**Background**

A company runs its own booking computers and pays for their repair. It needs a fast magnetic store in which no head has to seek: a fixed-head disk file, with its own heads for every track. The product is the file's open mechanism, together with the wheeled stand on which it is assembled, tested and serviced in a clean room. In use a cabinet encloses it.

**Goals**

- Store at least 8 MB, with a mean access time of 25 ms or less.
- Reach full speed within 60 s, and stand still within 15 s of a stop command.
- Clear all heads from the disks before the speed has fallen by a tenth, also when a supply fails.
- Let one technician clean or replace any head with hand tools, without taking the disks off.
- Build 100 a year at a factory cost under $40,000 each.

**Constraints**

- On its wheels it must pass a door 900 mm wide and 2,000 mm high. Mass with the stand: 300 kg at most.
- The disks' centre lies 1.1 to 1.4 m above the floor, for work standing up.
- A person may lean on the top edge with 290 N toward the back. Nothing may loosen or tip.
- The cabinet supplies 220 V three-phase at variable frequency, for a drive of 1,500 W at its shaft, and takes braking energy back. It also gives 24 V, 12 V and clean air at 0.15 bar, and holds the controller.
- Air at the disks is filtered of particles over 0.5 micron. Heat and wear dust from the drive stay out of it.
- The maker is a computer-equipment firm with a general machine shop, sheet-metal work, welding, painting, electronics and a clean assembly room. Foundries, moulders, forges, press shops, platers and grinders nearby supply the rest.

# The design

**What 8 MB and 25 ms ask of the disks**

1. **Speed and faces.** With fixed heads, mean access is half a turn. 25 ms needs 1,200 rpm; I take 1,500, which gives 20 ms. A face has 12 data heads of 8 tracks, each of 100 kbit: 1.2 MB. Three platters would hold 7.2 MB, too little. Four hold 9.6 MB. A thirteenth head on each face reads the clock, so there are 104 heads. The innermost sits at 182 mm radius, where 100,000 bits on 1,144 mm make 87 bits per mm. The outermost, at 329 mm, leads to a 700 mm platter.

2. **Two platters on each side of an upright bulkhead.** Four on one side would hang nearly the whole 43 kg rotor beyond one bearing. Split, the load is nearly even, and two 7210 C bearings 98 mm apart suffice: 0.4 kN of rotor and about 1 kN of belt pull are little beside the 43 kN each is rated for. The bulkhead is 871 x 853 x 25 mm in 6061 plate. Steel would add 0.017 m³ x 5,150 kg/m³ = 88 kg and break the 300 kg limit.

**Reaching 104 heads with the disks in place**

3. **Carriers that swing.** Drawers would have to travel at least 350 - 172 = 178 mm to bring the innermost head past the rim, on guides for each of six carriers. Instead all six swing about one axis at the lower right. The single-faced ones open 76 degrees, the two-faced middle ones 87, until they lie on the stand's right cradle rail.

4. **Platter pitch.** A middle carrier needs a 12 mm core and, on each face, a 1 mm diaphragm, a 10 mm head plate and 5 mm to the platter: 12 + 2 x 16 = 44 mm. With 6 mm platters the pitch is 50 mm.

5. **Staying where it is let go.** A middle carrier of 7.2 kg with its centre about 0.31 m out pulls with 22 N m. A disc spring of 5,250 N presses the bronze bushes against washers keyed to the post: 5,250 N x (24 + 22 mm) x 0.1 = 24 N m. The keyed washers also keep one carrier from dragging the next.

6. **Locking.** Each carrier ends in a fork that runs over 3 mm ramps into a groove of a second post, with 0.1 mm play each way along the spindle. A captive M6 screw pulls the fork home and presses a switch.

**Heads that lift when a supply fails**

7. **Air loads, springs retract.** Heads sprung toward the platter would need power to lift them. Here 0.15 bar under the diaphragm pushes a 14 mm piston in a 30 mm bore: 0.015 N/mm² x 380 mm² = 5.7 N, of which an estimated 3.4 N reaches the head. A sprung gimbal pulls it back. The valve vents when its current stops, and that current passes all six lock switches, so no head loads while a carrier is open.

**Turning 1.7 kg m²**

8. **Motor.** A platter weighs 5.3 kg and has ½ x 5.3 x (0.35² + 0.133²) = 0.37 kg m². Four of them, with the hubs, make about 1.73. Reaching 157 rad/s in 40 s takes 6.8 N m, plus an estimated 2.7 of windage. A 1.5 kW motor gives 8.2 N m at 1,750 rpm; pulleys of 120 and 140 mm turn that into 9.5 N m at 1,500. Stopping in 12 s takes about 22 N m, the drive's peak. The rotor holds 21 kJ, so the inverter brakes it, and the motor's own brake only holds.

9. **Belt instead of direct drive.** A motor on the shaft's end would block the rear stack and heat the platters' air. A flat belt lets it stand at the lower left. A jack screw sets the tension.

10. **Removable stacks.** Each hub sits on a ground 1:5 taper with a key and one M10 bolt, so a stack comes off and centres itself again.

**Keeping the drive's dust out**

11. A cast case encloses the belt and carries the motor, and a sheet wall parts the motor from the rear platters. A blower presses air through a 0.3 micron filter to the front; two ducts lead it back.

**Standing up to a 290 N push**

12. The push acts 843 mm above the bulkhead's lower edge: 244 N m, or about 310 with the motor's overhang. A steel foot 220 mm long takes it. Its front M8 sees 310 / 0.17 = 1.8 kN, about a tenth of its preload. The stand is welded tube, 700 mm deep, on four castors, which carry 65 kg each on average. If it rocks on two of them, each carries about 129 kg, and a full 290 N push loads the rear two nearly as much. Castors for 100 kg would be overloaded, so all four are rated for 300 / 2 = 150 kg.

**What the cost aim decides**

13. A hub milled from solid would start as a 13.7 kg slab, so hubs are sand cast. The hood over the blower is printed, as a mould would serve only 100 a year. Only the gimbal, at 10,400 a year, gets a progressive die.

**Making**

- Stand: sawn tube, laser-cut plates, folded cradle rails, welded and painted.
- Bulkhead and carriers: routed from plate, then drilled or tapped in a jig. Head plates: milled from plate.
- Hubs, belt case and cast-iron spindle housing: sand cast, then machined.
- Shaft, posts, bushes, caps, pulleys and plungers: turned. Shaft seats and sleeve tapers are ground.
- Platters: milled, ground on both faces at once, plated and polished.
- Ducts, inlet bracket, shields and filter frame: laser-cut 5052, folded where needed.
- Bought: motor, belt, bearings, heads with leads, blower, filter, valve, switches, castors.

**Cables and hoses**

- Head cables lie in grooves below the plate's face. One harness and one clock lead leave each board.
- Six 4 mm air tubes hang in loops long enough for the swing.
- Motor power enters at the motor's own terminal box. Signals and air enter at a bracket on the bulkhead's back.
- The rotor is earthed by a carbon brush on its axis.

**Assembly and service**

1. Weld the stand, fit the castors and foot, then hoist the bulkhead on and bolt it.
2. Fit the spindle cartridge, posts, switches, air parts, belt case and motor wall.
3. Build each carrier on the bench.
4. Slide on the inner carriers, then the balanced stacks.
5. Thread and fuse the belt, hang the motor and tension it.
6. Slide on the middle and outer carriers, then springs, caps and brush.
7. Lay cables and tubes, purge, run up and load the heads.

For service, release one lock screw, untie that carrier's air tube and swing it out. A new belt needs the motor off, but no stack.

**Check against the brief**

- Capacity: met, 9.6 MB for the 8 asked. Access: met, 20 ms where 25 are allowed.
- Full speed in 60 s: to be tested; 40 s by the sum above. Stop in 15 s: to be tested; 12 s at peak torque.
- Heads clear in time: to be tested. An estimated 0.5 s costs 4% of speed under full braking.
- Head service: to be tested. Platters stay on, but on the middle carriers' inward faces six of thirteen heads open over the bulkhead, with about 50 mm for the driver, and each head's lead is glued in by a peg that has to be worked loose.
- Door: met, 878 of 900 mm over the castor pedals, 1,658 of 2,000 mm high. Mass: met, 258 of 300 kg by estimate. Disk centre: met, 1,265 mm, between 1,100 and 1,400.
- Push: met. The foot's two M10 keep its joint shut to 2 x 18.8 kN x 80 mm / 6 = 500 N m, against 310. Against tipping, the push of 290 N x 1.648 m = 478 N m and the motor's overhang of 66 N m need the rear wheels (478 + 66) N m / 2,530 N = 215 mm behind the bulkhead's middle. Without the front stack's 19 kg or so, 90 mm in front of that middle, it is (478 + 66 + 17) N m / 2,344 N = 239 mm. With the rear stack off too it is (478 + 66) N m / 2,157 N = 252 mm. The wheels stand at 325 - 45 = 280 mm when they trail inward. A stand 600 mm deep would put them at 230 mm, more than 20 mm short.
- Supply: met for driving, a 220 V motor of 1,500 W at its shaft; brake, electronics and heads use the 24 V, 12 V and 0.15 bar given. Not shown for braking: 22 N m x 157 rad/s returns 3.5 kW at first, and the buyer has yet to confirm that the cabinet takes it.
- Clean air: filter grade met; dust and heat at the platters to be tested.
- Volume: the processes suit 100 a year. Cost: not costed, and to be worked out against the $40,000 before release; the cast hubs, printed hood and folded sheet serve it.

One weak spot needs a change: safe holding of an open carrier is missed. Greasy washers leave only 2 N m of holding margin, and a carrier that slips can crush a hand against the rail. The drag must be raised without the bushes turning in their carriers, and the stiffer swing has to be tried by hand. The spring's force and the bushes' hold have to be worked out together.

A second one does too: nothing guides a carrier at the platters' rim, and an estimated 100 N sideways at the fork closes a middle carrier's 1.4 mm head gap. A guide must be added there that bears before a head can touch. The flying height, 2.0 to 3.2 microns, is an estimate still to be tested. A few long pieces have edges brushed by hand.

**Open points**

The model that follows doesn't have these yet, and they hold up the release:

- the pivot's drag
- a guide for the carriers at the platters' rim

design.py (build123d, millimetres) builds the pieces and their assembly, and ends with product, the parts list, where each made piece names the folder of its shop programs. Its other words: bodies: what moves as one, the first standing still; joins: how the copies of a body hold; joints: a tree, each at 0 in the pose drawn; after: joints that move first; holds_by: the pair that keeps a setting, or hand, or load; stops: copies that meet at the end of a range; couples: gears, screws, belts and cables; followers: pushed along until they touch; springs: their two ends; cables: drawn only; order: each copy with the way it comes from, and how far; show: about six seconds of the product at work; comes_out: pulls right out; in_place: wound, tied or threaded where it sits; yearly: how many are made in a year; spec: the ratings, loads, sizes and flows of such a product; drives: what moves each axis; tolerances: datums, sizes and fits that matter, by piece. Part 1 of 4:

FILE: design.py
"""Head-per-track disk file on its assembly stand.

Four platters turn on one spindle, two on each side of an upright bulkhead. Six head carriers swing in
between them about a common post, and air presses their 104 heads toward the platters.
The mechanism is laid out in the bulkhead's plane: x right, y up, z toward the front, zero on the spindle.
"""

import functools
import math

from build123d import *


# ---------------------------------------------------------------- stand
STAND_X, STAND_LENGTH, STAND_DEPTH, STAND_TOP = 112, 1140, 700, 675  # so deep that a push can't tip it with both stacks off
LEG_WIDTH, RAIL_HEIGHT, TUBE_DEPTH = 110, 100, 50
TUBE_WALL, TUBE_RADIUS, VENT_D = 4, 6, 5
TIE_Z, TIE_PITCH = 190, 490
FOOT_DEPTH, FOOT_T, FOOT_VENT, CASTER_WASHER = 85, 10, 20, (16, 8.4, 1.6)
CASTER_HEIGHT, CASTER_TRAIL, WHEEL_D, WHEEL_HUB_D, WHEEL_WIDTH = 150, 45, 125, 76, 32
CASTER_PLATE, CASTER_HOLES = (100, 85, 5), (80, 60)  # the trade's top plate for 125 mm castors
CASTER_ANGLES = (90, -10, 50, -60)
LOCKING, PLAIN = (0, 3), (1, 2)  # two castors across the stand have a total lock
CRADLE_HEIGHT, CRADLE_FLANGE, CRADLE_T, CRADLE_RADIUS, CRADLE_CLIP = 130, 45, 6, 8, 22
CRADLE_LEFT, CRADLE_RIGHT, CRADLE_BOLT = -108, 222, 24
BRACE_LENGTH, BRACE_HEIGHT, BRACE_WIDTH, BRACE_SCREWS, BRACE_HOLES, BRACE_THREAD = 220, 80, 25, (16, 64), (62, 218), 23
LEG_Z = CASTER_HEIGHT + FOOT_T
LEG_HEIGHT = STAND_TOP - LEG_Z
FRAME_Y = (STAND_DEPTH - TUBE_DEPTH) / 2
LEG_PLACES = [(STAND_X + i * (STAND_LENGTH - LEG_WIDTH) / 2, j * FRAME_Y) for j in (-1, 1) for i in (-1, 1)]
LONG_TIE, CROSS_TIE = STAND_LENGTH - 2 * LEG_WIDTH, STAND_DEPTH - 2 * TUBE_DEPTH

# ---------------------------------------------------------------- bulkhead
SPINDLE_HEIGHT = 1265
PLATE_LEFT, PLATE_RIGHT, PLATE_TOP = -372, 499, 393
PLATE_BOTTOM = STAND_TOP + CRADLE_HEIGHT - SPINDLE_HEIGHT
PLATE_T, PLATE_CORNER = 25, 1
SKIN = PLATE_T / 2
PLATE_BOLT, BRACE_X = CRADLE_RIGHT + CRADLE_BOLT, CRADLE_LEFT - CRADLE_BOLT
LIFTING_THREADS = (-210, 300)  # M12 in the top edge, for the eye bolts of a hoist
COVER_HOLES = [*((-76 + 138 * k, 384) for k in range(5)), *((-355 + 194 * k, 369) for k in range(4)), *((-365, y) for y in (359, 230, 99, -167)),
               (476, 95), (476, -158), (471, -295), (364, 296)]
FRONT_COVER_HOLES, COVER_THREAD = [(-336, -192), (-360, -297), (-365, -431), (-217, -335)], 14  # blind: behind them is the motor's corner, which is open to the cabinet
REAR_COVER_HOLES = [(-100 + 230 * k, -451) for k in range(3)]
EDGE_BAR_T, EDGE_BAR_WIDTH, SEAL_WIDTH, SEAL_HEIGHT = 6, 40, 7, 8
EDGE_SCREWS, EDGE_THREAD = [PLATE_BOTTOM + 46 + 190 * k for k in range(5)], 12
STRIP_AT, STRIP_WINDOW, STRIP_SIZE = (427, 28), (74, 346), (98, 366)
STRIP_SCREWS = [(i * 43, j * 160) for i in (-1, 1) for j in (-1, 0, 1)]
STRIP_SOCKETS = [(18, y) for y in (149, 117, 34, 2, -76, -104, -130, -156)]
STRIP_LEADS = {"inlet": (-14, 120), "pickup": (-14, 70), "blower": (-14, -100), "valve": (-14, -140), "locks": (-26, 30)}
STRIP_SLOT, STRIP_SLOT_AT = (16, 30), (18, -37)  # the clock plugs of the rear faces come through it
LEAD_SOCKET, LEAD_NOSE, SOCKET_AXIS = (14, 12, 11), (10, 9, 5.6), 6.5  # side entry: plugs and leads lie flat in the bulkhead's window
VALVE_AT, VALVE_WINDOW, VALVE_PLATE = (432, -317), (64, 160), (88, 188, 2)
VALVE_SCREWS = [(i * 24, j * 87) for i in (-1, 1) for j in (-1, 1)]
VALVE_WAY, VALVE_WAY_D, TUBE_WAY, TUBE_WAY_D = (20, 62), 16, (12, -60), 25  # the second is for the rear carriers' air
MANIFOLD, MANIFOLD_Y = (62, 30, 20), 0
MANIFOLD_PORTS, MANIFOLD_SCREWS, MANIFOLD_INLET = [(9 * k - 23.5, 2.5 * (-1) ** k) for k in range(6)], ((-22, 7), (22, 7)), -8
MANIFOLD_GALLERY_Y, MANIFOLD_BORE, VALVE_HEIGHT, PLUG_THREAD, AIR_THREAD = -3, 57.5, 36, 6.5, 6
VALVE_STUD_D, VALVE_STUD_LENGTH, VALVE_THREAD = 8, 6, 8  # M8 x 1, round the valve's 4 mm way
FILTER_AT, FILTER_SIZE = (-171, -397), (42, 102, 15)
FILTER_FRAME = [(-49, -59, 3), (27, -59, 3), (27, 63, 3), (-31, 63, 3), (-49, 38, 3)]
FILTER_SCREWS, FILTER_FRAME_T, FILTER_LIP = ((-38, -48), (-30, 44)), 3, 2
FILTER_RECESS, PLENUM, GASKET_T = 17, (36, 96, 21), 3  # the gasket is squeezed by a third
DUCT_AT, DUCT_TILT, DUCT_LENGTH, DUCT_HEIGHT, DUCT_DEPTH = (-10, -411), -8, 186, 62, 122
DUCT_T, DUCT_RADIUS, DUCT_BACK, DUCT_GAP = 1.5, 1.5, 86, 0.4
DUCT_SCREWS, DUCT_WAY = ((-70, 43), (70, 43)), (110, 26)
DUCT_SLOTS, DUCT_SLOT = (-16, -7, 2), (24, 6, 18)
DUCT_HOLE, DUCT_HOLE_D = (34, -22), 4
BLOWER_AT, BLOWER_D, BLOWER_T, BLOWER_INLET, NOZZLE_REACH, NOZZLE_WIDTH = (199, -141), 96, 33, 44, 52, 34  # placed along the belt
BLOWER_EARS, EAR_D, EAR_T = ((-42, 34), (-6, -53)), 14, 3
HOOD_REACH, HOOD_LAP, HOOD_WALL, HOOD_PLAY, HOOD_EAR_X, HOOD_EAR_Y, HOOD_EYE = 125, 4, 2, 0.3, 85, 25, 26
NOZZLE_Y = (BLOWER_D - NOZZLE_WIDTH) / 2
HOOD_EARS = [(HOOD_EAR_X, NOZZLE_Y + way * HOOD_EAR_Y) for way in (-1, 1)]
BRACKET_AT, BRACKET_LENGTH, BRACKET_LEG, BRACKET_T = (386, 345), 196, 30, 5
BRACKET_SCREWS, BRACKET_DROP, CLAMP_SCREWS = (-76, 76), 18, (-88, 88)
PAD_T, CLAMP_T, CLAMP_WIDTH = 6, 4, 20
GRIP_PLACES, GRIP_T, GRIP_HEIGHT, GRIP_THREAD = (-75, 75), 10, 17, 7.5
INLET_AT, INLET_WIDTH, INLET_FOOT, INLET_DEPTH, INLET_T = (-264, 335), 84, 30, 66, 2
INLET_PORTS, INLET_PORT_Z, INLET_SCREWS, INLET_SCREW_Y = ((-21, 20), (21, 12)), 40, (-22, 22), -20
EARTHS, PICKUP_AT, PROBE_PITCH = ((-352, -226), (240, 268)), (135, 142), 1
LOOM_WAY, LOOM_WAY_D = (273, 256), 8  # the lock switches' loom passes to the back
CLIP_PLACES = [(-100, 300), (100, 300), (240, 290), (40, -272)]

# ---------------------------------------------------------------- rotor
PLATTER_D, PLATTER_BORE = 700, 266.1
PLATTER_T, PLATTER_PITCH, PLATTER_Z = 6, 50, 62
RING_D, RING_T, RING_SINK, RING_SINK_D, STACK_CIRCLE, STACK_SCREWS, STACK_ANGLE = 300, 8, 3.5, 11, 284, 12, 19
RING_LIP_D, RING_LIP = 272, 3
HUB_D, HUB_RIM_D, HUB_BOSS_D, HUB_RIBS, HUB_RIB_T, POCKET_ANGLE = 266, 232, 60, 12, 6, 11
HUB_BACK, HUB_WEB, HUB_FLOOR, HUB_FACE, HUB_DRAFT = 52, 70, 82, 124, 2
HUB_SEAT_D, HUB_SEAT_Z, HUB_RECESS_D, HUB_KEY = 48, 72, 130, (8, 7, 28)
SLEEVE_FLANGE_D, SLEEVE_BACK, SLEEVE_END, SLEEVE_PRESS = 54, 69.5, 122, 0.06
TAPER_D, TAPER, TAPER_START = 42, 1 / 5, 68.5  # the hubs' seats; the diameter is that at HUB_SEAT_Z
BALANCE_CIRCLE, HUB_CAP_T = 249, 12
SHAFT_END, SHAFT_COLLAR_D, KEY_Z, KEY_FLOOR = 121, 58, 100, 13.5
BEARING_BORE, BEARING_D, BEARING_WIDTH, BEARING_Z, SPRING_T = 50, 90, 20, 40, 2  # 7210 C angular contact
JOURNAL_D, JOURNAL_LIMITS, HOUSING_FIT = BEARING_BORE + 0.01, (-0.008, 0.003), "H6"  # the journals are 50 k5
HOUSING_D, HOUSING_END, HOUSING_SPIGOT, HOUSING_FLANGE, HOUSING_FLANGE_T, HOUSING_CIRCLE = 116, 62, 140, 190, 15, 165
CAP_T, CAP_CIRCLE, CAP_THREAD = 6, 103, 12
PULLEY_D, PULLEY_BORE, PULLEY_FLANGE, PULLEY_FLANGE_T, PULLEY_CIRCLE, PULLEY_CROWN = 140, 122, 170, 8, 155, 0.4
BELT_Z, BELT_WIDTH, BELT_T = -29, 20, 2
CASE_RADII, CASE_WALL, CASE_DEPTH, CASE_ROOF, CASE_DRAFT, CASE_FILLET = (67, 76), 6, 34, 5, 1.5, 3  # radii inside, at motor and spindle; the cast roof clears the hub by 5.5
CASE_EARS, CASE_EAR_D, CASE_EAR_T = [(x, way * y) for x, y in ((290, 88), (430, 91)) for way in (-1, 1)], 18, 8
CASE_MOUTH, CASE_GAP, CASE_BOSS_D, CASE_WEB = 132, 1, 24, 10
MOTOR_AT, MOTOR_FACE, MOTOR_PULLEY_D, MOTOR_PLATE_T = (-300, -348), -65, 120, 12
MOTOR_SPIGOT, MOTOR_CIRCLE, MOTOR_SHAFT, MOTOR_KEY = 95, 115, (24, 50), (8, 7, 32)  # IEC 90 B14 flange and shaft
MOTOR_D, MOTOR_LENGTH, MOTOR_BOX = 176, 340, (-96, 40, -170)
# The motor plate, with x along the belt from the motor: it slides on two studs, and a jack screw pushes on its bolt.
MOTOR_STUDS, MOTOR_BOLT, JACK_EDGE, BELT_SLACK, BELT_SPARE = ((-10, -100), (40, 92)), (-98, -14), -130, 10, 2
MOTOR_PLATE = [(JACK_EDGE, -32, 8), (-32, -116, 14), (4, -116, 14), (80, -28, 45), (80, 44, 40), (56, 110, 14), (16, 110, 14), (-56, 70, 50), (JACK_EDGE, 4, 8)]
MOTOR_FIXINGS, CASE_PAD = [*MOTOR_STUDS, MOTOR_BOLT], MOTOR_FACE + MOTOR_PLATE_T
BELT_SPAN, BELT_ANGLE = math.hypot(*MOTOR_AT), math.degrees(math.atan2(-MOTOR_AT[1], -MOTOR_AT[0]))
PLATTER_FRONT = PLATTER_Z + PLATTER_PITCH + PLATTER_T
# A window in the belt case, flush with the bulkhead's left edge, opens on the motor's pulley and both runs of the belt.
LID_Y, LID_WINDOW, LID_CHEEK, LID_T, LID_LAP, LID_GAP, LID_THREAD = -344, 136, (19, 32), 4, 7, 2, 12  # the gasket is squeezed by a third
LID_SCREWS, CASE_OVERHANG = [(LID_Y + way * (LID_WINDOW / 2 + LID_LAP), -SKIN - (CASE_DEPTH - LID_LAP) / 2) for way in (-1, 1)], 3.5
# A wall on a sill of the belt case parts the motor's corner from the rear platters' room. The cabinet's rear cover seals on its edges.
WALL_X, WALL_Y, WALL_REACH, WALL_END, WALL_T = -199, -197, 100, -200, 2  # its middle, beside and above the motor and along the belt
SILL_WIDTH, SILL_EAR_D, WALL_FOOT_T, WALL_THREAD = 9, 13, 3, 14
WALL_SCREWS = [(-356, WALL_Y - 9), (-314, -213), (WALL_X - 9, -308), (WALL_X - 9, -448)]
# The rotor is earthed on its axis, where nothing slides fast: a carbon runs in the cupped head of the rear hub's bolt, whose groove catches its dust.
BOLT_LENGTH, BOLT_RELIEF, BOLT_COLLAR, BOLT_HEAD, CUP, CUP_GROOVE = 25, (7.7, 3), (16, 8), (18, 12), (12, 9), (14.5, 3)
ARM_WIDTH, ARM_T, ARM_ENDS, ARM_CIRCLE, ARM_THREAD, ARM_CLIPS, BRUSH_LENGTH = 30, 16, (15, 26), 34, 11, (110, 350), 48
# The brush's wire passes the platters' rims on the rear lock post, within the forks' slots, and is tied to it beside each rim.
BRUSH_WIRE_D, BRUSH_WIRE_ANGLE, CABLE_TIE, CABLE_TIE_HEAD = 2.5, 142, (3.6, 1.2), (6, 4.5, 6.5)

# ---------------------------------------------------------------- carriers: zero on the pivot, as they stand when shut
PIVOT, FORK = (171, -370), (141, 604)
POST_D, POST_COLLAR_D, PIVOT_CAP_D, LOCK_CAP_D, POST_CAP_T = 40, 56, 62, 52, 10
POST_SPIGOT_D, BUSH_D, BUSH_OUT = 30, 48, 0.5
BUSH_PRESS, BUSH_LIMITS, BUSH_SEAT_LIMITS = 0.08, (-0.02, 0), (0, 0.03)  # a bush's press fit carries the drag that holds its carrier up
PIVOT_SPRING, PIVOT_SPRING_T = (50, 25.4, 2.2), 2  # DIN 2093 B 50 as fitted: it presses bushes and washers together
WASHER_T, WASHER_PLAY, POST_KEYWAY = 2.5, 0.2, (10, 4.5)  # washers keyed to the pivot post part each bush from the next
FORK_PLAY, FORK_ARC, GROOVE_PLAY, GROOVE_FLANK_D, GROOVE_RAMP, RIB_SCALLOP = 0.5, 6, 0.2, 46, 3, 60  # each fork runs into a groove of the lock post
# A captive screw lies along the fork's way, and draws the slot's end against the lock post by a thread in that post. At 5 N m it clamps with 4.5 kN,
# all of it between its head and the post: neither the posts nor the hook are bent.
LOCK_ANGLE = math.degrees(math.atan2(FORK[1], FORK[0])) - 90
LOCK_SEAT, LOCK_FACET, LOCK_KEEPER = 56, 13, (29, 39)  # from the post's centre: the head's seat, its reach aside, and the thread that keeps the screw in the fork
LOCK_LENGTH, LOCK_THREAD, LOCK_WAIST, LOCK_SINK = 45, 8, 4.5, 7
LOCK_TURNS, LOCK_OUT = 17, 60  # from tight: turns until it is parked in the fork's thread, and the way to take it right out
# The screw's tip presses a switch in the post's far side, which closes in the last 0.7 mm before the head seats.
SWITCH_SEAT, SWITCH_SEAT_D, SWITCH_THREAD, SWITCH_NOSE, SWITCH_TAIL, SWITCH_PRESS, SWITCH_STROKE = 19, 11, 9, 24, 16, 1.5, 2.5
POST_PIN_R, POST_PIN, POST_PIN_FIT, POST_PIN_SLOT = 21, (5, 35), 4.98, (5.02, 6)  # one dowel turns both lock posts' threads toward the screws
PIVOT_PIN, PIVOT_PIN_FIT, PIVOT_PIN_SLOT = (6, 35), 5.98, (6.02, 6)  # another holds both pivot posts against the carriers' drag
POST_BORE, POST_BOLT_Z = 19, 20  # each rear post is hollow, down to the bolt that joins it to the front one
REAR_CAP_THREAD, REAR_CAP_STEM, REAR_CAP_RELIEF, REAR_CAP_FLATS = (20, 1), 14, (18.4, 2), (50, 6)  # the rear pivot cap screws into its post's bore
HOOK_EYE, HOOK_EYE_D, HOOK_SCREW_AT = (176, 616), 8, (134, 642)
BASE_T, RIB_HEIGHT, RIB_T, CELL_RADIUS, WINDOW_RADIUS = 12, 10, 5.5, 3.5, 4.5
NECK_Y, NECK_T = 100, 11  # the middle carrier is thicker on its back from the pivot to the boards
FOOT_SCREW_AT = (49, -2)
LATTICE_FOOT = [(-79, 208, 10), (-50, 51, 10), (-31, -36, 30), (20, -38, 20), (62, -7, 8), (194, 210, 10)]
CORE_FOOT = [(-79, 208, 10), (-50, 51, 10), (-31, -36, 30), (34, -36, 30), (34, 17, 12), (194, 212, 10)]
BASE_TOP = [(170, 644, 14), (146, 646, 20), (116, 636, 3), (126, 626, 0), (126, 590, 5), (107, 587, 10), (23, 596, 4), (23, 421, 10)]
RIB_TOP = [(194, 585, 0), (176, 585, 5), (110, 577, 10), (23, 565, 0), (23, 421, 10)]
CELL_FIELD = [(-63, 221), (180, 221), (180, 473), (33, 473), (33, 419)]
RIB_ROWS = (270, 321, 371, 417)
RIB_SLANTS = [((-45, 217), (77, 475)), ((0, 217), (127, 475)), ((47, 217), (183, 476)), ((78, 217), (184, 380))]
RIB_BOSSES = [(131, 417, 14), (59, 340, 14), (130, 298, 14), (27, 270, 14), (-55, 249, 14), (3, 48, 22), (67, 48, 22), (0, 0, 62)]
POCKETS = [[(-47, 106), (117, 106), (79, 44), (-36, 44)], [(0, 39), (76, 39), (56, 7), (0, 7)], [(-52, 123), (-42, 123), (-41, 203), (-66, 203)]]
WINDOWS = [[(35, 487), (81, 487), (98, 560), (35, 551)], [(94, 487), (123, 487), (135, 562), (113, 561)], [(137, 487), (180, 487), (180, 571), (148, 556)],
           [(-35, 123), (12, 123), (27, 203), (-32, 203)], [(27, 123), (82, 123), (93, 203), (39, 203)], [(94, 123), (110, 123), (170, 203), (110, 203)]]
HEAD_PLATE = [(-74, 216, 4), (190, 216, 4), (190, 470, 4), (24, 470, 4), (24, 421, 10)]
HEAD_PLATE_T, DIAPHRAGM_T, DIAPHRAGM_HOLE, HEAD_GAP = 10, 1, 4.2, 5
PLATE_SCREWS = [(-56, 225), (70, 228), (178, 228), (180, 345), (178, 458), (38, 458), (78, 393), (88, 295), (-20, 306)]
DOWELS = [(120, 228), (105, 458)]
# Each head: radius and angle about the spindle, and whether its lead points with the platter (1) or against it (-1). The last reads the clock.
HEADS = [(183, -39.5, -1), (207, -27, -1), (256, -23, -1), (305, -18, -1), (182, -15, 1), (231, -12.5, -1), (280, -10, -1), (329, -8.5, -1),
         (206, -2, 1), (255, -1, 1), (304, -1, 1), (230, 9.5, 1), (328, 6.5, 1)]
# The groove for each head's cable: the lower (-1) or upper (1) row of sockets, x of its socket, and the corners on the way there.
WIRE_WAYS = [(-1, -46), (-1, -6), (-1, 50), (-1, 106), (-1, 14, (25, 341), (29.5, 321), (35.5, 275), (35.5, 262), (14, 232)), (-1, 32, (41, 280), (41, 258), (32, 234)), (-1, 84, (92, 280), (90, 250)), (-1, 148),
             (1, 46, (31, 402), (33, 418), (45, 446)), (1, 85), (1, 126, (127, 404)), (1, 64, (62, 458)), (1, 152)]
WIRE_D, WIRE_GROOVE, LEAD_PEG_Y, LEAD_POCKET = 1.6, 2.5, 30, (5, 3)
SPARE_STATION, SPARE_D = (279, 8.5), 26
GALLERY = [(0, 1), (1, 2), (2, 3), (4, 5), (5, 6), (6, 7), (8, 9), (9, 10), (3, 7), (7, 10), (10, 12), (8, 11)]
GALLERY_WIDTH, GALLERY_DEPTH, AIR_WELL, AIR_WELL_DEPTH, CARRIER_EDGE = 6, 3, (180, 252), 9, 194
HEAD_SIZE, HEAD_PROUD, HEAD_EAR, HEAD_LEAD = (20.6, 15.2, 5.56), 3.6, (2.41, 7.62), (8, 44, 0.3)
LEAD_FLARE = (15, 13, 20)
# A slot across the shoe bleeds the air film: under 3.4 N it flies 2.0 microns high on the innermost track and 3.2 on the outermost, where the bits are 1.8 times as long.
HEAD_SLOT = (3, 0.8)
LEAD_FILM, LEAD_BEND, LEAD_DIP = 0.08, 1.2, 2  # the lead's slack loop hangs in the head's pocket
HEAD_OFFSET, HEAD_TAPER = 0.7, (3, 0.05)  # the plunger bears behind the shoe's middle, and its leading edge is tapered
LEAD_Z, EAR_LIFT, HEAD_POCKET = 2.2, 0.2, (28, 2.5)
GIMBAL_T, GIMBAL_SCREW, GIMBAL_HOLE, GIMBAL_SLOT = 0.3, 19.3, 2.2, 0.7
GIMBAL_OUTLINE = [(23, -3, 2), (23, 3, 2), (0, 26, 3), (-23, 3, 2), (-23, -3, 2), (0, -26, 3)]
GIMBAL_WINDOW = [(13.6, 0.6, 0.2), (13.6, 5.7, 0.5), (0, 19.3, 0.5)]  # a quarter of it
GIMBAL_TAB = [(12.8, 0.6, 0.2), (12.8, 3.6, 0.3), (10.8, 3.6, 0.3)]  # half of one
GIMBAL_CUT = [(1.4, 21.2), (15.4, 7.2), (15.4, -7.2), (1.4, -21.2)]
PISTON_D, PISTON_T, PISTON_BORE, STEM_D, PLUNGER_LENGTH, ROOM_D = 14, 2, 30, 3, 10.5, 12
BREATHER_D, BREATHER_R = 1.5, 9  # opens the room in front of each piston, under its head
LAND_WIDTH, LAND_HEIGHT, LAND_RADIUS = 2, 0.2, 4.5  # the land squeezes the diaphragm by a fifth
STROKE = HEAD_GAP - HEAD_PROUD
TRAVEL = STROKE + 0.8  # with overtravel, so that every head reaches its platter
BOARD_T = 1.6
BOARD_OUTLINE = [(-58, 105, 3), (128, 105, 3), (243, 203, 10), (243, 574, 3), (100, 574, 3), (24, 566, 3), (-28, 512, 10), (-28, 472, 3), (192, 472, 2), (192, 214, 2), (-76, 214, 3)]
BOARD_SCREWS = [(-46, 112), (92, 113), (178, 208), (28, 480), (187, 480), (104, 568)]
LEDGE_HOLES, LEDGE_HOLE_D = ((216, 397), (216, 428)), 6
WIRE_ROWS, HEAD_SOCKET = {-1: (216, 195), 1: (470, 495)}, (14, 10, 4.3)  # y of the plate's edge and of the sockets
HARNESS_HEADER, HARNESS_AT, LEAD_HEADER, LEAD_AT = (20, 64, 9), (220, 492), (14, 42, 9), (220, 324)
SHIELD_T, SHIELD_SPACER = 2, 9
LOWER_SHIELD = [(-66, 106, 3), (108, 106, 3), (192, 206, 3), (187, 215, 3), (170, 215, 3), (160, 202, 3), (-82, 202, 3)]
UPPER_SHIELD = [(-25, 456, 3), (22, 456, 3), (22, 474, 2), (36, 474, 2), (40, 485, 3), (171, 485, 3), (194, 466, 3), (202, 466, 3), (202, 574, 3), (100, 575, 10), (24, 562, 10), (3, 545, 10)]
SHIELD_HOLE, SHIELD_WINDOW, SHIELD_PILLARS = (6, (-53, 154)), ((11, 11), (13, 479)), ((30, 552), (190, 552))
FACE_OFFSET = HEAD_GAP + HEAD_PLATE_T + DIAPHRAGM_T
INNER_Z, OUTER_Z = PLATTER_Z - FACE_OFFSET, PLATTER_FRONT + FACE_OFFSET
CORE_Z = PLATTER_Z + PLATTER_T + FACE_OFFSET
LATTICE_T = BASE_T + RIB_HEIGHT
POST_SHOULDER, BUSHES_END = INNER_Z - LATTICE_T - BUSH_OUT, OUTER_Z + LATTICE_T + BUSH_OUT
POST_END = BUSHES_END + WASHER_T + PIVOT_SPRING[2]
BUSH_SPLIT = 18  # half the middle bush's length
FORK_Z = [INNER_Z - BASE_T / 2, CORE_Z + BASE_T / 2, OUTER_Z + BASE_T / 2]
WASHER_Z = [FORK_Z[1] - BUSH_SPLIT - WASHER_T, FORK_Z[1] + BUSH_SPLIT, BUSHES_END]

EDGE_BREAK = 0.3  # milled edges that a hand or a cable meets are broken by so much
CLEAR = {2: 2.4, 3: 3.4, 4: 4.5, 5: 5.5, 6: 6.6, 8: 9, 10: 11, 12: 13.5}
PITCH = {2: 0.4, 3: 0.5, 4: 0.7, 5: 0.8, 6: 1, 8: 1.25, 10: 1.5, 12: 1.75}
TAP_DRILL = {2: 1.6, 3: 2.5, 4: 3.3, 5: 4.2, 6: 5, 8: 6.8, 10: 8.5, 12: 10.2}
UP, DOWN = (Align.CENTER, Align.CENTER, Align.MIN), (Align.CENTER, Align.CENTER, Align.MAX)
OVER = Rot(0, 180, 0)
MECHANISM = Pos(0, 0, SPINDLE_HEIGHT) * Rot(90, 0, 0)
DUCT = Pos(*DUCT_AT) * Rot(0, 0, DUCT_TILT)
BELT = Pos(*MOTOR_AT) * Rot(0, 0, BELT_ANGLE)
FAN = BELT * Pos(*BLOWER_AT, -SKIN) * OVER
LOCK = Pos(*FORK) * Rot(0, 0, LOCK_ANGLE)


def polar(radius, angle, centre=(0, 0)):
    return centre[0] + radius * math.cos(math.radians(angle)), centre[1] + radius * math.sin(math.radians(angle))


def circle_of(diameter, count, start=0):
    return [polar(diameter / 2, start + 360 * k / count) for k in range(count)]


def moved(points, by):
    return [(x + by[0], y + by[1]) for x, y in points]


def placed(frame, points):
    return [tuple((frame * Pos(*p)).position)[:2] for p in points]


def wire_way(k):
    """From the peg of a head's lead to the edge of the plate."""
    (radius, angle, way), (row, x, *corners) = HEADS[k], WIRE_WAYS[k]
    edge = WIRE_ROWS[row][0]
    return [polar(LEAD_PEG_Y, angle + 90 * way, HEAD_PLACES[k]), *corners, (x, edge - 3 * row), (x, edge)]


def open_angle(foot):
    """How far a carrier swings until its slanted edge lies on the right cradle rail."""
    (x0, y0, _), (x1, y1, _) = foot[-2:]
    x, y = CRADLE_RIGHT + CRADLE_FLANGE - PIVOT[0], PLATE_BOTTOM - PIVOT[1]
    reach = (x0 * y1 - x1 * y0) / math.hypot(x1 - x0, y1 - y0)
    return math.degrees(math.atan2(y1 - y0, x1 - x0) - math.asin(reach / math.hypot(x, y)) - math.atan2(y, x))


SPINDLE_SEEN = (-PIVOT[0], -PIVOT[1])
HEAD_PLACES = [polar(r, a, SPINDLE_SEEN) for r, a, *_ in HEADS]
GIMBAL_SCREWS = [polar(r + way * GIMBAL_SCREW, a, SPINDLE_SEEN) for r, a, *_ in HEADS for way in (-1, 1)]
BREATHERS = [polar(r + BREATHER_R, a, SPINDLE_SEEN) for r, a, *_ in HEADS]
GALLERY_RUNS = [*((HEAD_PLACES[i], HEAD_PLACES[j]) for i, j in GALLERY), (HEAD_PLACES[3], AIR_WELL)]
SPARE_AT = polar(*SPARE_STATION, SPINDLE_SEEN)
POSTS = [PIVOT, *moved([FORK], PIVOT)]
POST_PIN_AT, PIVOT_PIN_AT = polar(POST_PIN_R, LOCK_ANGLE, POSTS[1]), polar(POST_PIN_R, 0, PIVOT)
BRUSH_WIRE_R = (POST_COLLAR_D + BRUSH_WIRE_D) / 2
ARM_REACH, ARM_ANGLE = math.hypot(*POSTS[1]), math.degrees(math.atan2(POSTS[1][1], POSTS[1][0]))
WIRE_RUNS = [run for way in map(wire_way, range(len(HEADS))) for run in zip(way, way[1:])]
LEAD_PEGS = [wire_way(k)[0] for k in range(len(HEADS))]
HOOD_EYE_AT, *BLOWER_SCREWS = placed(FAN, [(HOOD_REACH, NOZZLE_Y), *BLOWER_EARS, *HOOD_EARS])
LATTICE_OPEN, CORE_OPEN = open_angle(LATTICE_FOOT), open_angle(CORE_FOOT)
# Each carrier: name, z of the middle of its base, the angle it stands open, and how far it can open.
CARRIERS = [("front outer", FORK_Z[2], 0, LATTICE_OPEN), ("front middle", FORK_Z[1], CORE_OPEN, CORE_OPEN), ("front inner", FORK_Z[0], 0, LATTICE_OPEN),
            ("rear inner", -FORK_Z[0], 0, LATTICE_OPEN), ("rear middle", -FORK_Z[1], CORE_OPEN, CORE_OPEN), ("rear outer", -FORK_Z[2], 56, LATTICE_OPEN)]
# Each face of heads: its carrier, and whether the heads look forward (1) or back (-1).
FACES = [(0, -1), (1, 1), (1, -1), (2, 1), (3, -1), (4, 1), (4, -1), (5, 1)]
HARNESS_ENDS = [(280, 662, 55), (278, 655, 48), (316, 650, 42), (226, 606, 80), (238, 606, 62), (232, 655, 62), (264, 664, 55), (198, 706, 56)]
LEAD_ENDS = [(293, -985), (342, -885), (412, -700), (278, -958), (352, -832), (420, -846), (382, -708), (446, -708)]


# ---------------------------------------------------------------- features that many pieces share
def rounded(corners):
    """A face from corners (x, y, radius)."""
    with BuildSketch() as sketch:
        with BuildLine():
            Polyline(*(c[:2] for c in corners), close=True)
        make_face()
        for x, y, radius in corners:
            if radius:
                fillet(sketch.vertices().sort_by_distance((x, y, 0))[0], radius)
    return sketch.sketch if sketch.face().normal_at().Z > 0 else Sketch([-sketch.face()])


def outline(points, radius=0):
    return rounded([(*p, radius) for p in points])


def section(profile):
    """Half the section of a round piece, from points (radius, z)."""
    return Plane.XZ * outline(profile)


def holes(points, diameter, top, depth, on=Plane.XY):
    with Locations(on), Locations(*((x, y, top) for x, y in points)):
        Cylinder(diameter / 2, depth, align=DOWN, mode=Mode.SUBTRACT)


def drill_depth(size, depth):
    return depth + 3 * PITCH[size]


def tapped(points, size, top, depth, on=Plane.XY):
    """Blind threads, drilled three pitches deeper."""
    holes(points, TAP_DRILL[size], top, drill_depth(size, depth), on)
    holes(points, size, top, depth, on)


def sunk(points, size, top, depth, on=Plane.XY):
    """Clearance holes for ISO 10642 heads."""
    holes(points, CLEAR[size], top, depth, on)
    with Locations(on), Locations(*((x, y, top) for x, y in points)):
        Cone(CLEAR[size] / 2, 1.12 * size, 1.12 * size - CLEAR[size] / 2, align=DOWN, mode=Mode.SUBTRACT)


def slab(sketch, bottom, thickness, mode=Mode.ADD):
    extrude(Pos(0, 0, bottom) * sketch, thickness, dir=(0, 0, 1), mode=mode)


def barrel(diameter, bottom, top, at=(0, 0), mode=Mode.ADD):
    with Locations((*at, bottom)):
        Cylinder(diameter / 2, top - bottom, align=UP, mode=mode)


def block(size, at, mode=Mode.ADD):
    with Locations(at):
        Box(*size, align=UP, mode=mode)


def window(size, at=(0, 0), radius=8):
    with BuildSketch() as sketch:
        with Locations(at):
            RectangleRounded(*size[:2], radius)
    return sketch.sketch


def slot_between(a, b, width):
    with BuildSketch() as sketch:
        SlotCenterPoint(((a[0] + b[0]) / 2, (a[1] + b[1]) / 2), b, width)
    return sketch.sketch


def tube_section(width, height):
    with BuildSketch() as sketch:
        RectangleRounded(width, height, TUBE_RADIUS)
        RectangleRounded(width - 2 * TUBE_WALL, height - 2 * TUBE_WALL, TUBE_RADIUS - TUBE_WALL, mode=Mode.SUBTRACT)
    return sketch.sketch


def angle_section(a, b, wall):
    return outline([(0, 0), (a, 0), (a, wall), (wall, wall), (wall, b), (0, b)])


def turned(profile):
    with BuildPart() as part:
        revolve(section(profile), Axis.Z)
    return part.part


BEHIND, FROM_LEFT = Plane.XY.rotated((0, 180, 0)), Plane.YZ.rotated((0, 0, 180))


def from_behind(points):
    return [(-x, y) for x, y in points]


# ---------------------------------------------------------------- stand
def make_leg():
    with BuildPart() as part:
        extrude(tube_section(LEG_WIDTH, TUBE_DEPTH), LEG_HEIGHT)
        split(bisect_by=Plane((0, 0, LEG_HEIGHT - RAIL_HEIGHT / 2), z_dir=(RAIL_HEIGHT, 0, LEG_WIDTH)), keep=Keep.BOTTOM)
    return part.part


def make_top_rail():
    with BuildPart() as part:
        extrude(Plane.YZ * tube_section(TUBE_DEPTH, RAIL_HEIGHT), STAND_LENGTH / 2, both=True)
        for way in (-1, 1):
            split(bisect_by=Plane((way * (STAND_LENGTH - LEG_WIDTH) / 2, 0, 0), z_dir=(way * RAIL_HEIGHT, 0, -LEG_WIDTH)), keep=Keep.BOTTOM)
    return part.part


def tie(length):
    with BuildPart() as part:
        extrude(Plane.YZ * tube_section(TUBE_DEPTH, TUBE_DEPTH), length / 2, both=True)
        holes([(0, 0)], VENT_D, TUBE_WALL - TUBE_DEPTH / 2, TUBE_WALL)  # weld vent
    return part.part


def make_long_tie():
    return tie(LONG_TIE)


def make_cross_tie():
    return tie(CROSS_TIE)


CASTER_SCREWS = [(i * CASTER_HOLES[0] / 2, j * CASTER_HOLES[1] / 2) for i in (-1, 1) for j in (-1, 1)]


def make_foot_plate():
    with BuildPart() as part:
        extrude(window((LEG_WIDTH, FOOT_DEPTH), radius=4), FOOT_T)
        holes(CASTER_SCREWS, 8, FOOT_T, FOOT_T)
        holes([(0, 0)], FOOT_VENT, FOOT_T, FOOT_T)  # weld vent
    return part.part


CRADLE_HOLES = [(CRADLE_BOLT, 0, 10), *((CRADLE_BOLT, -y, 8) for y in BRACE_HOLES)]
CRADLE_CLIP_X = CRADLE_T + CRADLE_RADIUS + 2


def make_cradle_rail():
    with BuildPart() as part:
        t, r, w, h = CRADLE_T, CRADLE_RADIUS, CRADLE_FLANGE, CRADLE_HEIGHT
        channel = rounded([(0, 0, r + t), (w, 0, 0), (w, t, 0), (t, t, r), (t, h - t, r), (w, h - t, 0), (w, h, 0), (0, h, r + t)])
        extrude(Plane.XZ * channel, STAND_DEPTH / 2, both=True)
        for end in (-STAND_DEPTH / 2, STAND_DEPTH / 2):
            slab(outline([(CRADLE_CLIP_X, end), (w, end), (w, end - math.copysign(CRADLE_CLIP, end))]), h - t, t, Mode.SUBTRACT)
        for x, y, size in CRADLE_HOLES:
            holes([(x, y)], CLEAR[size], h, t)
    return part.part


def make_bulkhead_foot():
    """Holds the bulkhead upright against the motor's overhang and a 290 N push on its top edge, 310 N m together. Its two M10 keep the joint shut to 500 N m."""
    with BuildPart() as part:
        block((BRACE_WIDTH, BRACE_LENGTH, BRACE_HEIGHT), (0, BRACE_LENGTH / 2, 0))
        tapped([(0, y - SKIN) for y in BRACE_HOLES], 8, 0, BRACE_THREAD, BEHIND)
        tapped([(0, z) for z in BRACE_SCREWS], 10, 0, BRACE_THREAD, Plane.XZ)
    return part.part


# ---------------------------------------------------------------- bulkhead and what is fixed to it
BRACE_FIXINGS = [(BRACE_X, PLATE_BOTTOM + z) for z in BRACE_SCREWS]
# Threads through the bulkhead, by size.
PLATE_THREADS = {4: [*moved(VALVE_SCREWS, VALVE_AT), *placed(DUCT, DUCT_SCREWS), *moved(FILTER_SCREWS, FILTER_AT), *moved([(x, -BRACKET_DROP) for x in BRACKET_SCREWS], BRACKET_AT)],
                 5: COVER_HOLES, 10: placed(BELT, [MOTOR_BOLT]), 12: circle_of(HOUSING_CIRCLE, 6)}
PICKUP_XY = polar(*PICKUP_AT[::-1])
STUD_PLACES, STUD_THREAD, STUD_HOLE = placed(BELT, MOTOR_STUDS), 18, 20.5  # blind
# Blind threads in its back: size, depth and places.
PLATE_BACK_THREADS = [(3, 8, moved(STRIP_SCREWS, STRIP_AT)), (4, 10, BLOWER_SCREWS),
                      (5, 14, [*EARTHS, *moved([(x, INLET_SCREW_Y) for x in INLET_SCREWS], INLET_AT), *placed(BELT, CASE_EARS), *REAR_COVER_HOLES])]


def bulkhead_outline():
    return outline([(PLATE_LEFT, PLATE_BOTTOM), (PLATE_RIGHT, PLATE_BOTTOM), (PLATE_RIGHT, PLATE_TOP), (PLATE_LEFT, PLATE_TOP)], PLATE_CORNER)


def bulkhead_windows():
    return [window(STRIP_WINDOW, STRIP_AT), window(VALVE_WINDOW, VALVE_AT), DUCT * window(DUCT_WAY)]


def filter_recesses():
    """The filter's seat, and the room behind it that the blower fills."""
    return [(window(FILTER_SIZE, FILTER_AT), FILTER_RECESS), (window(PLENUM, FILTER_AT, 6.5), PLENUM[2])]


def make_bulkhead():
    with BuildPart() as part:
        slab(bulkhead_outline(), -SKIN, PLATE_T)
        for opening in bulkhead_windows():
            slab(opening, -SKIN, PLATE_T, Mode.SUBTRACT)
        for recess, depth in filter_recesses():
            slab(recess, SKIN - depth, depth, Mode.SUBTRACT)
        holes([HOOD_EYE_AT], HOOD_EYE, SKIN, PLATE_T)
        sunk(BRACE_FIXINGS, 10, SKIN, PLATE_T)
        holes([(0, 0)], HOUSING_SPIGOT, SKIN, PLATE_T)
        holes(POSTS, POST_SPIGOT_D, SKIN, PLATE_T)
        holes([POST_PIN_AT], POST_PIN_FIT, SKIN, PLATE_T)
        holes([PIVOT_PIN_AT], PIVOT_PIN_FIT, SKIN, PLATE_T)
        holes([LOOM_WAY], LOOM_WAY_D, SKIN, PLATE_T)
        for size, places in PLATE_THREADS.items():
            holes(places, size, SKIN, PLATE_T)
        holes([PICKUP_XY], 12, SKIN, PLATE_T)  # M12 x 1, as on barrel sensors
        tapped(FRONT_COVER_HOLES, 5, SKIN, COVER_THREAD)
        holes(from_behind(STUD_PLACES), TAP_DRILL[10], SKIN, STUD_HOLE, BEHIND)
        holes(from_behind(STUD_PLACES), 10, SKIN, STUD_THREAD, BEHIND)
        for size, depth, places in PLATE_BACK_THREADS:
            tapped(from_behind(places), size, SKIN, depth, BEHIND)
        tapped([(y, 0) for y in EDGE_SCREWS], 5, PLATE_RIGHT, EDGE_THREAD, Plane.YZ)
        tapped([(PLATE_BOLT, 0)], 10, -PLATE_BOTTOM, END_THREAD, Plane.XZ)
        tapped([(0, x) for x in LIFTING_THREADS], 12, PLATE_TOP, END_THREAD + 2, Plane.ZX)
    return part.part


def make_edge_bar():
    with BuildPart() as part:
        block((EDGE_BAR_WIDTH, PLATE_TOP - PLATE_BOTTOM, EDGE_BAR_T), (0, (PLATE_TOP + PLATE_BOTTOM) / 2, 0))
        sunk([(0, y) for y in EDGE_SCREWS[:-1]], 5, EDGE_BAR_T, EDGE_BAR_T)
        holes([(0, EDGE_SCREWS[-1])], CLEAR[5], EDGE_BAR_T, EDGE_BAR_T)
    return part.part


def make_edge_seal():
    with BuildPart() as part:
        extrude(Plane.XZ * window((SEAL_WIDTH, SEAL_HEIGHT), radius=1), (PLATE_TOP - PLATE_BOTTOM) / 2, both=True)
    return part.part


def make_top_bracket():
    with BuildPart() as part:
        extrude(Plane.YZ * angle_section(BRACKET_LEG, BRACKET_LEG, BRACKET_T), BRACKET_LENGTH / 2, both=True)
        holes([(x, BRACKET_DROP) for x in BRACKET_SCREWS], CLEAR[4], BRACKET_T, BRACKET_T)
        holes([(x, BRACKET_DROP) for x in CLAMP_SCREWS], 4, 0, BRACKET_T, Plane.XZ)
    return part.part


def clamp_strip():
    with BuildSketch() as sketch:
        RectangleRounded(BRACKET_LENGTH, CLAMP_WIDTH, 2)
        with Locations(*((x, 0) for x in CLAMP_SCREWS)):
            Circle(CLEAR[4] / 2, mode=Mode.SUBTRACT)
    return sketch.sketch


def make_clamp_pad():
    with BuildPart() as part:
        extrude(clamp_strip(), PAD_T)
    return part.part


def make_clamp_bar():
    with BuildPart() as part:
        extrude(clamp_strip(), CLAMP_T)
        sunk([(x, 0) for x in GRIP_PLACES], 4, 0, CLAMP_T, BEHIND)
    return part.part


def grip_outline():
    half = CLAMP_WIDTH / 2
    return rounded([(-half, 0, 0), (half, 0, 0), (half, GRIP_HEIGHT, 2), (0, GRIP_HEIGHT, 3), (-half, 5, 3)])


def make_clamp_grip():
    """A wedge to lift the clamp bar by. It stands on y = 0."""
    with BuildPart() as part:
        extrude(grip_outline(), GRIP_T)
        tapped([(0, GRIP_T / 2)], 4, 0, GRIP_THREAD, Plane.XZ)
    return part.part


def make_filter_frame():
    with BuildPart() as part:
        extrude(rounded(FILTER_FRAME), FILTER_FRAME_T)
        extrude(window([v - 2 * FILTER_LIP for v in FILTER_SIZE], radius=6), FILTER_FRAME_T, mode=Mode.SUBTRACT)
        holes(FILTER_SCREWS, CLEAR[4], FILTER_FRAME_T, FILTER_FRAME_T)
    return part.part


def make_filter_gasket():
    with BuildPart() as part:
        extrude(window(FILTER_SIZE), GASKET_T)
        extrude(window(PLENUM, radius=6.5), GASKET_T, mode=Mode.SUBTRACT)
    return part.part


def make_air_duct():
    """An open tray: its floor at y = -DUCT_HEIGHT / 2, its back wall on z = 0."""
    t, r, low = DUCT_T, DUCT_RADIUS, -DUCT_HEIGHT / 2
    half, top, back, inset = DUCT_LENGTH / 2, DUCT_HEIGHT / 2, low + DUCT_BACK, t + r + DUCT_GAP
    with BuildPart() as part:
        across = rounded([(back, 0, 0), (low, 0, r + t), (low, DUCT_DEPTH, r + t), (top, DUCT_DEPTH, 0), (top, DUCT_DEPTH - t, 0), (low + t, DUCT_DEPTH - t, r), (low + t, t, r), (back, t, 0)])
        extrude(Plane.YZ * across, half - inset, both=True)
        along = rounded([(-half, top, 0), (-half, low, r + t), (half, low, r + t), (half, top, 0), (half - t, top, 0), (half - t, low + t, r), (t - half, low + t, r), (t - half, top, 0)])
        slab(along, inset, DUCT_DEPTH - 2 * inset)
        extrude(window(DUCT_WAY), t, mode=Mode.SUBTRACT)
        holes(DUCT_SCREWS, CLEAR[4], t, t)
        holes([DUCT_HOLE], DUCT_HOLE_D, DUCT_DEPTH, t)
        with BuildSketch(Plane.YZ.offset(half)):
            with Locations(*((y, DUCT_SLOT[2]) for y in DUCT_SLOTS)):
                SlotOverall(*DUCT_SLOT[:2], rotation=90)
        extrude(amount=-t, mode=Mode.SUBTRACT)
    return part.part


def make_blower_hood():
    """Leads the blower's air through the bulkhead to the back of the filter. Zero is the blower's; the underside is open."""
    with BuildPart() as part:
        for grow, mode in ((HOOD_PLAY + HOOD_WALL, Mode.ADD), (HOOD_PLAY, Mode.SUBTRACT)):
            with BuildSketch():
                add(slot_between((0, NOZZLE_Y), (HOOD_REACH, NOZZLE_Y), NOZZLE_WIDTH + 2 * grow))
                Rectangle(2 * (NOZZLE_REACH - HOOD_LAP), 2 * BLOWER_D, mode=Mode.SUBTRACT)
            extrude(amount=BLOWER_T + grow, mode=mode)
            if mode == Mode.ADD:
                slab(slot_between(*HOOD_EARS, EAR_D - 2), 0, EAR_T)
        holes(HOOD_EARS, CLEAR[4], EAR_T, EAR_T)
    return part.part


def make_valve_plate():
    with BuildPart() as part:
        extrude(window(VALVE_PLATE, radius=4), VALVE_PLATE[2])
        holes([*VALVE_SCREWS, *moved(MANIFOLD_SCREWS, (0, MANIFOLD_Y))], CLEAR[4], VALVE_PLATE[2], VALVE_PLATE[2])
        holes([VALVE_WAY], VALVE_WAY_D, VALVE_PLATE[2], VALVE_PLATE[2])
        holes([TUBE_WAY], TUBE_WAY_D, VALVE_PLATE[2], VALVE_PLATE[2])
    return part.part

def make_manifold():
    """One inlet on top, six outlets below, staggered to leave room for a socket, and a cross bore that joins them."""
    length, height, depth = MANIFOLD
    inlet = VALVE_STUD_D - PROBE_PITCH
    with BuildPart() as part:
        Box(*MANIFOLD)
        holes([(MANIFOLD_GALLERY_Y, 0)], TAP_DRILL[6], length / 2, MANIFOLD_BORE, Plane.YZ)
        holes([(MANIFOLD_GALLERY_Y, 0)], 6, length / 2, PLUG_THREAD, Plane.YZ)
        holes(MANIFOLD_PORTS, TAP_DRILL[5], height / 2, height / 2 + MANIFOLD_GALLERY_Y, Plane.XZ)
        with Locations(Plane.XZ), Locations(*((x, z, -MANIFOLD_GALLERY_Y) for x, z in MANIFOLD_PORTS)):
            Cone(0, TAP_DRILL[5] / 2, 0.3 * TAP_DRILL[5], align=DOWN, mode=Mode.SUBTRACT)  # the drill's point
        holes(MANIFOLD_PORTS, 5, height / 2, AIR_THREAD, Plane.XZ)
        holes([(0, MANIFOLD_INLET)], inlet, height / 2, height / 2 - MANIFOLD_GALLERY_Y, Plane.ZX)
        with Locations(Plane.ZX), Locations((0, MANIFOLD_INLET, MANIFOLD_GALLERY_Y)):
            Cone(0, inlet / 2, 0.3 * inlet, align=DOWN, mode=Mode.SUBTRACT)
        holes([(0, MANIFOLD_INLET)], VALVE_STUD_D, height / 2, VALVE_THREAD, Plane.ZX)
        tapped(MANIFOLD_SCREWS, 4, depth / 2, 10, BEHIND)
    return part.part


def make_inlet_bracket():
    """Its foot lies on z = 0, its panel stands under y = 0."""
    t = INLET_T
    with BuildPart() as part:
        angle = rounded([(-INLET_FOOT, 0, 0), (0, 0, 2 * t), (0, INLET_DEPTH, 0), (-t, INLET_DEPTH, 0), (-t, t, t), (-INLET_FOOT, t, 0)])
        extrude(Plane.YZ * angle, INLET_WIDTH / 2, both=True)
        holes([(x, INLET_SCREW_Y) for x in INLET_SCREWS], CLEAR[5], t, t)
        for x, d in INLET_PORTS:
            holes([(INLET_PORT_Z, -x)], d + 0.5, 0, t, Plane.ZX)
    return part.part


def strip_outline():
    with BuildSketch() as sketch:
        RectangleRounded(*STRIP_SIZE, 3)
        add(window(STRIP_SLOT, STRIP_SLOT_AT, 3), mode=Mode.SUBTRACT)
    return sketch.sketch


def make_connector_strip():
    with BuildPart() as part:
        extrude(strip_outline(), BOARD_T)
        holes(STRIP_SCREWS, 3.2, BOARD_T, BOARD_T)
    return part.part


# ---------------------------------------------------------------- spindle
FLANGE_TOP, SPIGOT_R = SKIN + HOUSING_FLANGE_T, HOUSING_SPIGOT / 2 - 0.06
HOUSING_OUTSIDE = [(HOUSING_D / 2 - 1, -HOUSING_END), (HOUSING_D / 2, 1 - HOUSING_END), (HOUSING_D / 2, -SKIN + 1), (SPIGOT_R - 1, -SKIN + 1), (SPIGOT_R, -SKIN + 2), (SPIGOT_R, SKIN),
                   (HOUSING_FLANGE / 2 - 1, SKIN), (HOUSING_FLANGE / 2, SKIN + 1), (HOUSING_FLANGE / 2, FLANGE_TOP - 1), (HOUSING_FLANGE / 2 - 1, FLANGE_TOP), (HOUSING_D / 2, FLANGE_TOP), (HOUSING_D / 2, HOUSING_END - 1), (HOUSING_D / 2 - 1, HOUSING_END)]
HOUSING_INSIDE = [(BEARING_D / 2 + 0.5, HOUSING_END), (BEARING_D / 2, HOUSING_END - 0.5), (BEARING_D / 2, 0.5 - HOUSING_END), (BEARING_D / 2 + 0.5, -HOUSING_END)]


def make_spindle_housing():
    with BuildPart() as part:
        revolve(section(HOUSING_OUTSIDE + HOUSING_INSIDE), Axis.Z)
        holes(circle_of(HOUSING_CIRCLE, 6), CLEAR[12], FLANGE_TOP, HOUSING_FLANGE_T)
        for end in (Plane.XY, BEHIND):
            tapped(circle_of(CAP_CIRCLE, 6, 30), 5, HOUSING_END, CAP_THREAD, end)
    return part.part


def on_taper(z):
    return TAPER_D / 2 - TAPER / 2 * (z - HUB_SEAT_Z), z


def shaft_half(collar):
    """From the collar to one end: bearing seat (k5), labyrinth land and the hub's taper."""
    seat, land, end, tip = JOURNAL_D / 2, BEARING_BORE / 2 - 0.5, collar + BEARING_WIDTH, on_taper(SHAFT_END - 1)
    return [(SHAFT_COLLAR_D / 2, collar - 0.5), (SHAFT_COLLAR_D / 2 - 0.5, collar), (seat, collar), (seat, end), (land, end + 1.5), (land, TAPER_START), on_taper(TAPER_START), tip, (tip[0] - 1, SHAFT_END)]


def key_outline(key, rotation=90):
    with BuildSketch() as sketch:
        SlotOverall(key[2], key[0], rotation=rotation)
    return sketch.sketch


MOTOR_KEY_DEPTH, END_THREAD = 4, 22  # DIN 6885 keyseat


def make_spindle_shaft():
    with BuildPart() as part:
        rear = [(r, -z) for r, z in shaft_half(BEARING_Z - SPRING_T)]
        revolve(section([(0, -SHAFT_END), *rear[::-1], *shaft_half(BEARING_Z), (0, SHAFT_END)]), Axis.Z)
        for z in (-KEY_Z, KEY_Z):
            extrude(Plane.YZ.offset(KEY_FLOOR) * Pos(0, z) * key_outline(HUB_KEY), HUB_KEY[1], mode=Mode.SUBTRACT)
        for end in (Plane.XY, BEHIND):
            tapped([(0, 0)], 10, SHAFT_END, END_THREAD, end)
    return part.part


CAP_SPIGOT = HOUSING_END - BEARING_Z - BEARING_WIDTH
CAP_OUTSIDE = [(BEARING_D / 2 - 0.5, -CAP_SPIGOT), (BEARING_D / 2 - 0.03, 0.5 - CAP_SPIGOT), (BEARING_D / 2 - 0.03, 0), (HOUSING_D / 2, 0), (HOUSING_D / 2, CAP_T - 0.5), (HOUSING_D / 2 - 0.5, CAP_T)]
CAP_INSIDE = [(BEARING_BORE / 2 - 0.25, CAP_T), (BEARING_BORE / 2 - 0.25, 0), (BEARING_D / 2 - 5, 0), (BEARING_D / 2 - 5, -CAP_SPIGOT)]
CAP_GROOVE = (BEARING_BORE + 3, 2, 4)  # labyrinth: diameter, from, to


def make_bearing_cap():
    with BuildPart() as part:
        revolve(section(CAP_OUTSIDE + CAP_INSIDE), Axis.Z)
        barrel(*CAP_GROOVE, mode=Mode.SUBTRACT)
        sunk(circle_of(CAP_CIRCLE, 6, 30), 5, CAP_T, CAP_T)
    return part.part


HUB_PROFILE = [(HUB_SEAT_D / 2, HUB_SEAT_Z + 0.5), (HUB_SEAT_D / 2 + 0.5, HUB_SEAT_Z), (HUB_RECESS_D / 2, HUB_SEAT_Z), (HUB_RECESS_D / 2, HUB_WEB), (HUB_RIM_D / 2, HUB_WEB), (HUB_RIM_D / 2, HUB_BACK), (RING_D / 2, HUB_BACK),
               (RING_D / 2, PLATTER_Z), (HUB_D / 2, PLATTER_Z), (HUB_D / 2, HUB_FACE - 1), (HUB_D / 2 - 1, HUB_FACE), (HUB_SEAT_D / 2, HUB_FACE)]
MAGNET_AT, MAGNET_SEAT, BALANCE_DEPTH = (STACK_CIRCLE / 2, STACK_ANGLE + 105), (6.1, 3), 26
STACK_THREADS, BALANCE_THREADS, PULLEY_THREADS = circle_of(STACK_CIRCLE, STACK_SCREWS, STACK_ANGLE), circle_of(BALANCE_CIRCLE, HUB_RIBS, STACK_ANGLE), circle_of(PULLEY_CIRCLE, 6, STACK_ANGLE + POCKET_ANGLE)


@functools.cache
def hub_pockets():
    """The drafted rooms between the ribs."""
    with BuildPart() as pocket:
        with BuildSketch(Plane.XY.offset(HUB_FACE)) as sector:
            Polygon((0, 0), polar(RING_D, -180 / HUB_RIBS), polar(RING_D, 180 / HUB_RIBS), align=None)
            offset(amount=-HUB_RIB_T / 2)
            Circle(HUB_RIM_D / 2, mode=Mode.INTERSECT)
            Circle(HUB_BOSS_D / 2, mode=Mode.SUBTRACT)
            offset(amount=-5)
            offset(amount=5)
        extrude(amount=HUB_FLOOR - HUB_FACE, taper=HUB_DRAFT)
        fillet(pocket.faces().sort_by(Axis.Z)[0].edges(), 3)
    return [Rot(0, 0, STACK_ANGLE + POCKET_ANGLE + 360 * k / HUB_RIBS) * pocket.part for k in range(HUB_RIBS)]


def make_hub():
    with BuildPart() as part:
        revolve(section(HUB_PROFILE), Axis.Z)
        add(hub_pockets(), mode=Mode.SUBTRACT)
        holes(STACK_THREADS, 6, PLATTER_Z, PLATTER_Z - HUB_BACK)
        holes(PULLEY_THREADS, 6, HUB_FLOOR, HUB_FLOOR - HUB_WEB)
        tapped(BALANCE_THREADS, 6, HUB_FACE, BALANCE_DEPTH)  # screws up to 25 long, 750 g mm each, balance the built stack
        barrel(MAGNET_SEAT[0], HUB_BACK, HUB_BACK + MAGNET_SEAT[1], polar(*MAGNET_AT), Mode.SUBTRACT)
    return part.part


SLEEVE_R, SLEEVE_KEYWAY = (HUB_SEAT_D + SLEEVE_PRESS) / 2, KEY_FLOOR + HUB_KEY[1] + 0.3
SLEEVE_OUTSIDE = [(SLEEVE_R - 0.5, SLEEVE_END), (SLEEVE_R, SLEEVE_END - 2), (SLEEVE_R, HUB_SEAT_Z), (SLEEVE_FLANGE_D / 2, HUB_SEAT_Z), (SLEEVE_FLANGE_D / 2, SLEEVE_BACK)]


def make_hub_sleeve():
    """Pressed into the hub. Its ground taper centres and squares the stack on the shaft, and does so again after service."""
    with BuildPart() as part:
        revolve(section([*SLEEVE_OUTSIDE, on_taper(SLEEVE_BACK), on_taper(SLEEVE_END)]), Axis.Z)
        block((SLEEVE_KEYWAY, HUB_KEY[0], SLEEVE_END), (SLEEVE_KEYWAY / 2, 0, 0), Mode.SUBTRACT)
    return part.part


HUB_CAP_OUTSIDE = [(HUB_SEAT_D / 2 - 0.55, -1.5), (HUB_SEAT_D / 2 - 0.05, -1), (HUB_SEAT_D / 2 - 0.05, 0), (HUB_BOSS_D / 2, 0), (HUB_BOSS_D / 2, HUB_CAP_T - 2), (HUB_BOSS_D / 2 - 2, HUB_CAP_T)]
HUB_CAP_SEAT = 5
HUB_CAP_INSIDE = [(8.75, HUB_CAP_T), (8.75, HUB_CAP_SEAT), (CLEAR[10] / 2, HUB_CAP_SEAT), (CLEAR[10] / 2, -1.5)]


def make_hub_cap():
    return turned(HUB_CAP_OUTSIDE + HUB_CAP_INSIDE)


CUP_RIM = BOLT_COLLAR[1] + BOLT_HEAD[1]
CUP_FLOOR = CUP_RIM - CUP[1]
CUP_GROOVE_Z = (CUP_FLOOR + 2, CUP_FLOOR + 2 + CUP_GROOVE[1])
BOLT_SHANK = [(4, -BOLT_LENGTH), (5, 1 - BOLT_LENGTH), (5, 0), (BOLT_COLLAR[0] / 2, 0), (BOLT_COLLAR[0] / 2, BOLT_COLLAR[1])]


def make_earthing_bolt():
    with BuildPart() as part:
        revolve(section([(0, -BOLT_LENGTH), *BOLT_SHANK, (0, BOLT_COLLAR[1])]), Axis.Z)
        add(Pos(0, 0, -BOLT_RELIEF[1]) * ring(BOLT_COLLAR[0], *BOLT_RELIEF), mode=Mode.SUBTRACT)
        hexagon(*BOLT_HEAD, BOLT_COLLAR[1])
        barrel(CUP[0], CUP_FLOOR, CUP_RIM, mode=Mode.SUBTRACT)
        barrel(CUP_GROOVE[0], *CUP_GROOVE_Z, mode=Mode.SUBTRACT)
    return part.part


ARM_SPAN, ARM_SCREWS = (-ARM_ENDS[0], round(ARM_REACH) + ARM_ENDS[1]), moved(circle_of(ARM_CIRCLE, 2), (ARM_REACH, 0))
